**Background**

Laboratories keep liquid samples in 96-well deep-well plates with round wells. Between filling and analysis the plates are stored, frozen, shaken or left waiting in an autosampler, and open wells evaporate and contaminate each other. We need a reusable, pierceable sealing mat that closes all 96 wells and lets a needle draw samples with the mat in place.

**Goals**

- Seal each well separately, with the wells dry at the rim and at least 15 mm of free depth above the liquid.
- Go on by hand, with no more than 30 N at any one spot.
- Come off with one hand while the other holds the plate, at no more than 25 N.
- Let a 22 gauge needle (0.72 mm outside) through at no more than 5 N, up to 1 mm off the well's centre. The hole must close again by itself.
- Show by eye and touch which end covers column 1.

**Constraints**

- Plate to ANSI/SLAS 4: 8 rows by 12 columns at 9 mm pitch. A1 lies 14.38 mm from the left edge and 11.24 mm from the back edge. Each well centre lies within a 0.7 mm diameter zone.
- Polypropylene wells, 7.0 mm bore nominal, 6.9 to 7.1 mm accepted, with flat rims.
- Stay inside the 127.76 x 85.48 mm plate footprint, clear of grippers.
- Add no more than 2 mm above the well rims.
- Closed plates are stored at -80 °C. The mat alone is autoclaved at 121 °C for 20 minutes.
- Sample-side surfaces meet water, ethanol, methanol, acetonitrile and DMSO.
- Volume is 200,000 a year. The maker is a moulder of laboratory ware. One production tool must carry the volume, and there is no labour for trimming or assembling pieces.

---

**What the wells and hands demand**

1. **Load cases.** Three loads matter: air shut in while closing, the pull of removal, and the needle. If a plug starts to seal 1 mm into its well and ends 4 mm in, the air column shortens from 14 to 11 mm. That gives 0.1 MPa x 3/11 x 38.5 mm² = about 1 N pushing each plug out.

**Closing 96 wells at once**

2. **Plugs, not a clamped flat gasket.** A flat gasket needs pressure on every rim. At an assumed 0.3 N/mm, 96 x 22 mm of rim takes about 630 N, and a lid and clamps stiff enough for that do not fit in 2 mm above the rims. Adhesive film usually puts glue in the needle's path and cannot be autoclaved and reused. Plugs seal on the bores and need no clamp.

3. **A limp sheet, not a rigid lid.** I estimate that one plug pulls out of a 7 mm well at 1.75 N. A rigid lid lifts all of them together: 96 x 1.75 = 168 N, against 25 N allowed. A limp sheet peels one column at a time: 8 x 1.75 = 14 N. Separate caps would need assembling or handling one by one.

4. **One piece of silicone rubber.** EVA melts below 121 °C, and EPDM turns glassy well above -80 °C. Platinum-cured liquid silicone of about 45 Shore A bears 121 °C and turns glassy only near -120 °C, though ordinary grades crystallise and stiffen from about -45 °C, and it bears the listed liquids. With no second material, nothing has to be joined.

**Getting a plug into a well that is off its place**

5. **Nose.** The R0.8 nose leaves a flat end 5.4 mm across. In a 6.9 mm well that gives 0.76 mm a side, enough for a well 0.35 mm off plus the mat's own pitch error.

6. **Lead-in.** A 13 degree cone runs up to 1.5 mm from the end. With dry friction of 0.8 (39 degrees), the push is tan 52° = 1.28 times the radial force. A 10 degree cone would need 1.15 times, but below so wide a band it would squeeze the solid floor by 0.06 mm a side in a 6.9 mm well. A 30 degree cone would need tan 69° = 2.6 times.

7. **Sealing band.** The band is 7.35 mm across and 0.26 mm high, so it is 0.35 mm oversize in a 7 mm well and 0.25 mm in a 7.1 mm well. It makes an unbroken ring in each bore. Cooling to -80 °C takes 0.17 mm of the squeeze, and a 7.25 mm band, 0.15 mm oversize in a 7.1 mm well, would have none left there.

8. **Reverse taper.** Above the band the plug narrows at 7 degrees to about 6.85 mm just under the sheet, so the squeeze fades towards the rim. In a 6.9 mm well the squeeze on one side, summed over the plug's height, comes to 0.37 mm². A band 0.7 mm high under a 4 degree taper would make that 0.56 mm². That is 1.5 times as much squeezed rubber, which would lift the estimated 22 N peel to about 33 N, over the limit. A straight 7.35 mm plug would carry the full squeeze over 2.5 mm and need about 40 N. Lead-in, band and taper add up to the 4 mm plug length.

**Letting the needle through**

9. **Hollow plugs.** A solid plug puts 5.2 mm of rubber round the needle. A 0.6 mm floor has about a ninth of that length, so its grip on the shaft stays near an estimated 1 N. The hollow also lets the wall, 1.4 to 1.5 mm thick at the band, yield inward.

10. **Floor below the band.** The band starts 0.9 mm above the floor's upper face. Level with it, the band would have to squeeze a solid disc. An R0.4 fillet joins floor and wall, where a sharp corner would invite tearing.

11. **Needle room.** The cavity mouth is 4.6 mm and the flat of the floor about 3.45 mm across. A 0.72 mm needle can be 1.3 mm off centre and still meet flat floor. A 0.1 mm step rings the cavity wall 1 mm above the floor.

**Sheet, tabs and orientation**

12. **Sheet.** It is 1.2 mm thick. Using the whole height allowance, less the 0.3 mm gate pad, would make it 1.7 mm and (1.7/1.2)³ = 2.8 times as stiff to curl. The sheet lands on the rims and stops the plugs.

13. **Outline.** At 123 x 80.5 mm, the edges lie about 2.4 mm inside the plate's footprint all round.

14. **Tabs.** A 37 x 4.5 mm notch at the column 12 end leaves a tab 21.75 mm wide on either side, reaching 8.6 mm beyond the plug roots. At 22 N a single tab carries 22/(21.75 x 1.2) = 0.84 MPa. The rubber bears several times that, but the tab stretches noticeably.

15. **Column 1 end.** Both corners there are cut 7 mm x 45 degrees, which can be seen and felt. A low raised field beside H12 is left blank.

**Moulding without trimming**

16. **Liquid injection moulding.** One tool over an assumed 4,000 press hours must give a mat every 72 s, which suits thin liquid silicone sections in a hot mould. Compression moulding would leave flash to trim.

17. **What the mould asks of the shape.**
   - The tool parts at the sheet's top face, so no parting line crosses a band.
   - Cavities have 1 degree of draft so that the core pins draw.
   - The reverse taper keeps the mat in the pocket half meanwhile. It then strips out as each band squeezes in by about 7%, from 7.35 to 6.85 mm.
   - The valve gate shuts on a half-round pad at the back edge, between columns 6 and 7, away from bands and floors. With a cold runner, no sprue cures.
   - Plug roots have a 0.2 mm chamfer to ease the corner that peeling loads.

**Making**

1. Meter and mix the two liquid parts 1:1.
2. Close and evacuate the tool, so that no air is trapped at the floors, then inject and cure.
3. Draw the core pins and peel the mat out with air under the plugs.
4. Post-cure flat in a ventilated oven.
5. Inspect for pinholes, short plugs and pitch. Leak-test samples on a plate.

There are no bought parts besides the compound.

**Assembly**

1. Nothing is joined; the mats are bagged.
2. The user lays the mat plugs down, cut corners at column 1, and presses it home a few wells at a time.

**Check against the brief**

- **Plate pattern and footprint:** met; 96 plugs at 9 mm, inside the footprint. Clearance to grippers isn't shown: their closed position has to be compared with the 123 x 80.5 mm sheet.
- **Height above rims:** met, 1.5 mm at the gate pad, 1.3 mm at the marking field and 1.2 mm elsewhere. A flat foot laid across the mat touches the pad first.
- **Separate sealing, dry, 15 mm free:** to be tested. One plug should resist about 2.7 N of push in a 7 mm well, but only about 1.5 N in a 7.1 mm well, against 1 N of air. Wet bores may grip with only 0.9 N, so splashed or fuller wells can push plugs out. This stays open, as shaking can wet a bore after closing. A firmer grip would raise the peel force, so the buyer has to be asked for a hold-down cover or more free depth on shaken plates.
- **Pressing on, 30 N:** to be tested. In 7 mm wells, four plugs under a thumb take 4 x 2.7 = 11 N of friction plus up to 4 N of trapped air, and about 20 N on the stop. Tighter wells and stickier rubber could use up the margin.
- **Removal, 25 N:** to be tested. The estimate is 14 N in 7 mm wells and 8 x 2.7 = 22 N in 6.9 mm wells.
- **Needle position:** met; 3.45/2 - 0.72/2 = 1.36 mm off centre, against 1 mm asked, and the band centres the plug in its well.
- **Needle force and reclosing:** to be tested; about 3 N expected. In a 7.1 mm well a plug holds only about 1 N against the needle's withdrawal, and in a 7 mm well 1.75 N, while needle and trapped air can pull with 2 N. The neighbours' help isn't worked out, so the autosampler needs a foot that keeps the mat down.
- **Storage at -80 °C:** to be tested. The band shrinks about 0.22 mm and the well 0.05 mm, a loss of 0.17 mm. So a 7 mm well keeps 0.35 - 0.17 = 0.18 mm of squeeze and a 7.1 mm well 0.25 - 0.17 = 0.08 mm. Rubber stiffened by the cold may not follow the bore with so little, so the leak test has to include 7.1 mm wells at -80 °C.
- **Autoclaving, mat alone:** met by the material, which bears about 200 °C against 121 °C.
- **Reuse:** not shown; the number of uses has to be agreed, then bands and floors tested for lasting set and tears.
- **Listed liquids:** resistance met by the material, which lengthens by about 4% in ethanol and less in the others. On the band 4% is 0.3 mm, which nearly doubles the 0.35 mm squeeze in a 7 mm well and could take the peel over 25 N, so peeling has to be tested after storage over ethanol. Hexane and chlorinated solvents would swell it.
- **Column 1 end:** met by the cut corners.
- **Volume, one tool, no trimming:** to be tested on the 72 s cycle, as bands this wide strip less easily from the mould; no trimming or assembly is needed.

design.py (build123d, millimetres) builds the pieces and their assembly, and ends with product, the parts list, where each made piece names the folder of its shop programs. Its other words: order: each copy with the way it comes from, and how far; show: about six seconds of the product at work; limbs: a latch, tab or flap that bends as part of its piece; yearly: how many are made in a year; spec: the ratings, loads, sizes and flows of such a product.

FILE: design.py
from math import radians, tan

from build123d import *


# Plug array: ANSI/SLAS 4, wells 96
PITCH = 9
COLUMNS, ROWS = 12, 8

# Sheet: lies inside the plate's footprint (ANSI/SLAS 1, 127.76 x 85.48)
LENGTH, WIDTH = 123, 80.5
SHEET = 1.2  # thickness
KEY_CHAMFER = 7  # marks the A1 and H1 corners
NOTCH_LENGTH, NOTCH_DEPTH = 37, 4.5  # leaves a peel tab on either side
CORNER_R = 1.5

# Plug, for round wells of 7 mm bore
ROOT_D = 6.8
BAND_D = 7.35  # sealing band, 0.35 tight in the well, so that some squeeze outlasts the deep cold
PLUG_LENGTH = 4
REVERSE_TAPER = 7  # degrees, so that the band grips below the well's rim
LEAD_LENGTH = 1.5  # puts the band on the hollow wall, above the septum
LEAD_ANGLE = 13  # degrees, so that dry rubber slides over the well's rim
NOSE_R = 0.8  # finds a well that lies off its place
ROOT_CHAMFER = 0.2  # eases the corner between plug and sheet

# Needle cavity
MOUTH_D = 4.6
STEP_DEPTH, STEP_WIDTH = 3.6, 0.1  # the ring above the floor
FLOOR = 0.6  # the septum's thickness
FLOOR_R = 0.4  # keeps the floor from tearing off the wall
DRAFT = 1  # degrees

# Gate pad: the half-round land at the back edge on which the mould's valve gate shuts
PAD_D = 4
PAD_Y = WIDTH / 2 + 0.5
PAD_HEIGHT = 0.3

# Marking field beside H12, left blank
FIELD_LENGTH, FIELD_WIDTH, FIELD_R = 10.5, 2, 0.6
FIELD_X = 57
FIELD_HEIGHT = 0.1

TOP = PLUG_LENGTH + SHEET
MID_SHEET = TOP - SHEET / 2
A1_X, A1_Y = -(COLUMNS - 1) * PITCH / 2, (ROWS - 1) * PITCH / 2

# The sheet curls anywhere between its plugs
END_ROOT, END_LIFT = A1_X + 3.5 * PITCH, 35  # between columns 4 and 5; degrees
TAB_ROOT, TAB_LIFT = COLUMNS * PITCH / 2, 60  # just outside column 12; degrees
END_GRIP = [-LENGTH / 2 + 2, 0, TOP]
TAB_GRIP = [LENGTH / 2 - 2, -A1_Y, TOP]
THUMB = [-A1_X - PITCH / 2, 0, TOP]

# Forces in N, for dry wells (friction 0.8); a plug swells when it is pushed and thins when it is pulled
PLUG_PUSH, PLUG_PULL = 2.7, 1.75
WEIGHT = 0.22
# One column of the peel: the sheet draws taut, eight bands break away, slide and leave the rims
COLUMN_PEEL = [(4, ROWS * PLUG_PULL), (6, 0.85 * ROWS * PLUG_PULL), (7, 1), (PITCH, 1)]

# Only friction holds the plugs. The mat goes onto dry wells with 15 mm or more free under the rim,
# where the air that a plug shuts in pushes back with 1 N.
SERVICE_C = [-80, 121]  # frozen on the plate; autoclaved only off it, since steam lifts the plugs
MAT = "Sealing mat-1"
PLATE, NEEDLE = "96 deep-well plate, round wells of 7 mm", "needle 22 gauge"


def plug_form():
    """One plug, solid: rounded nose, lead-in cone, sealing band, reverse taper and root."""
    with BuildPart() as plug:
        band_top = PLUG_LENGTH - (BAND_D - ROOT_D) / 2 / tan(radians(REVERSE_TAPER))
        nose = (BAND_D / 2 - LEAD_LENGTH * tan(radians(LEAD_ANGLE)), 0)
        with BuildSketch(Plane.XZ) as profile:
            Polygon((0, 0), nose, (BAND_D / 2, LEAD_LENGTH), (BAND_D / 2, band_top), (ROOT_D / 2, PLUG_LENGTH),
                    (ROOT_D / 2 + 2 * ROOT_CHAMFER, PLUG_LENGTH), (0, MID_SHEET), align=None)
            fillet(profile.vertices().sort_by_distance(nose)[0], NOSE_R)
            chamfer(profile.vertices().sort_by_distance((ROOT_D / 2, PLUG_LENGTH))[0], ROOT_CHAMFER)
        revolve(axis=Axis.Z)
    return plug.part


def cavity_form():
    """The stepped hollow that leads a needle down to the plug's floor."""
    with BuildPart() as cavity:
        lean, step_z = tan(radians(DRAFT)), TOP - STEP_DEPTH
        step_r = MOUTH_D / 2 - STEP_DEPTH * lean
        floor_edge = (step_r - STEP_WIDTH - (step_z - FLOOR) * lean, FLOOR)
        with BuildSketch(Plane.XZ) as profile:
            Polygon((0, FLOOR), floor_edge, (step_r - STEP_WIDTH, step_z), (step_r, step_z),
                    (MOUTH_D / 2, TOP), (0, TOP), align=None)
            fillet(profile.vertices().sort_by_distance(floor_edge)[0], FLOOR_R)
        revolve(axis=Axis.Z)
    return cavity.part


def make_sealing_mat():
    """Lies on its plug ends at z = 0, with the middle of the array on the z axis."""
    plug, cavity = plug_form(), cavity_form()
    with BuildPart() as mat:
        with BuildSketch(Plane.XY.offset(PLUG_LENGTH)) as outline:
            Rectangle(LENGTH, WIDTH)
            chamfer(outline.vertices().group_by(Axis.X)[0], KEY_CHAMFER)
            with Locations((LENGTH / 2, 0)):
                Rectangle(2 * NOTCH_DEPTH, NOTCH_LENGTH, mode=Mode.SUBTRACT)
            fillet(outline.vertices(), CORNER_R)
        extrude(amount=SHEET)
        with BuildSketch(Plane.XY.offset(TOP)):
            with Locations((0, PAD_Y)):
                Circle(PAD_D / 2)
            Rectangle(LENGTH, WIDTH, mode=Mode.INTERSECT)
        extrude(amount=PAD_HEIGHT)
        with BuildSketch(Plane.XY.offset(TOP)):
            with Locations((FIELD_X, -A1_Y)):
                RectangleRounded(FIELD_WIDTH, FIELD_LENGTH, FIELD_R)
        extrude(amount=FIELD_HEIGHT)
        with GridLocations(PITCH, PITCH, COLUMNS, ROWS):
            add(plug)
            add(cavity, mode=Mode.SUBTRACT)
    return mat.part


if __name__ == "__main__":
    assembly = Compound(children=[
        Location((0, 0, 0)) * make_sealing_mat(),  # Sealing mat-1
    ])

product = {
    "name": "96 round well silicone sealing mat",
    "yearly": 200000,
    # The grade is platinum-cured liquid silicone rubber of about 45 Shore A
    "pieces": {"Sealing mat": {"folder": "sealing_mat", "material": "silicone", "finish": "frosted clear"}},
    "limbs": [
        {"name": "keyed end", "of": MAT, "box": [[-LENGTH, -WIDTH, -1], [END_ROOT, WIDTH, TOP + 1]],
         "at": [END_ROOT, 0, MID_SHEET], "axis": [0, 1, 0], "range": [0, END_LIFT]},
        {"name": "front tab", "of": MAT, "box": [[TAB_ROOT, -WIDTH, -1], [LENGTH, 0, TOP + 1]],
         "at": [TAB_ROOT, -A1_Y, MID_SHEET], "axis": [0, -1, 0], "range": [0, TAB_LIFT]},
        {"name": "back tab", "of": MAT, "box": [[TAB_ROOT, 0, -1], [LENGTH, WIDTH, TOP + 1]],
         "at": [TAB_ROOT, A1_Y, MID_SHEET], "axis": [0, -1, 0], "range": [0, TAB_LIFT]},
    ],
    "order": [{"put": [MAT]}],
    "show": [{"move": {"keyed end": END_LIFT}, "seconds": 1.5}, {"move": {"keyed end": 0}, "seconds": 2},
             {"move": {"front tab": TAB_LIFT, "back tab": TAB_LIFT}, "seconds": 1.5},
             {"move": {"front tab": 0, "back tab": 0}, "seconds": 1}],
    "spec": {
        "size": [LENGTH, WIDTH, TOP + PAD_HEIGHT],
        "grams": 23,
        "mates": [[MAT, "wells 96"], [MAT, "pitch 9"]],
        "wetted": [MAT],
        "meets": ["water", "ethanol", "methanol", "acetonitrile", "DMSO", "autoclave"],
        "range_c": SERVICE_C,
        "celsius": SERVICE_C,
        "acts": [
            # Lifted by one end, the limp mat leaves the bench little by little, until it hangs.
            {"act": "lift", "mate": PLATE, "grip": MAT, "at": END_GRIP, "by": ["weight"],
             "curve": [[0, 0], [2, 0.03], [24, 0.06], [50, 0.1], [80, 0.15], [115, 0.17], [LENGTH, WEIGHT], [150, WEIGHT]],
             "source": "worked"},
            # The other hand holds the rest of the mat flat.
            {"act": "bend one end up to start the plugs", "joint": "keyed end", "from": 0, "to": END_LIFT,
             "grip": MAT, "at": END_GRIP, "by": [MAT],
             "curve": [[0, 0.03], [END_LIFT, 0.1]], "source": "worked"},
            # A thumb seats four plugs at a time: noses drop in, cones wedge, bands rub, the sheet lands on the rims.
            {"act": "press the mat onto the plate", "mate": PLATE, "grip": MAT, "at": THUMB, "by": [MAT],
             "curve": [[0, 0], [1, 0], [1.8, 9.5], [2.5, 4 * PLUG_PUSH], [PLUG_LENGTH - ROOT_CHAMFER, 4 * PLUG_PUSH],
                       [PLUG_LENGTH, 20]], "source": "worked"},
            {"act": "pierce a floor with a needle", "mate": NEEDLE, "grip": MAT, "at": [A1_X, A1_Y, FLOOR], "by": [MAT],
             "curve": [[0, 0], [1.5, 3], [3, 0.9], [10, 0.9]], "source": "worked"},
            {"act": "withdraw the needle", "mate": NEEDLE, "grip": MAT, "at": [A1_X, A1_Y, FLOOR], "by": [MAT],
             "curve": [[0, 0], [0.5, 1], [9, 0.9], [10, 0]], "source": "worked"},
            {"act": "bend a tab up", "joint": "front tab", "from": 0, "to": TAB_LIFT,
             "grip": MAT, "at": TAB_GRIP, "by": [MAT],
             "curve": [[0, 0], [TAB_LIFT, 0.5]], "source": "worked"},
            # An upright pull, with one peak for each column; its eight plugs are taken to let go together
            {"act": "seal peel", "mate": PLATE, "grip": MAT, "at": TAB_GRIP, "by": [MAT],
             "curve": [[0, 0], *([column * PITCH + rise, force] for column in range(COLUMNS) for rise, force in COLUMN_PEEL),
                       [LENGTH, WEIGHT]], "source": "worked"},
        ],
    },
}
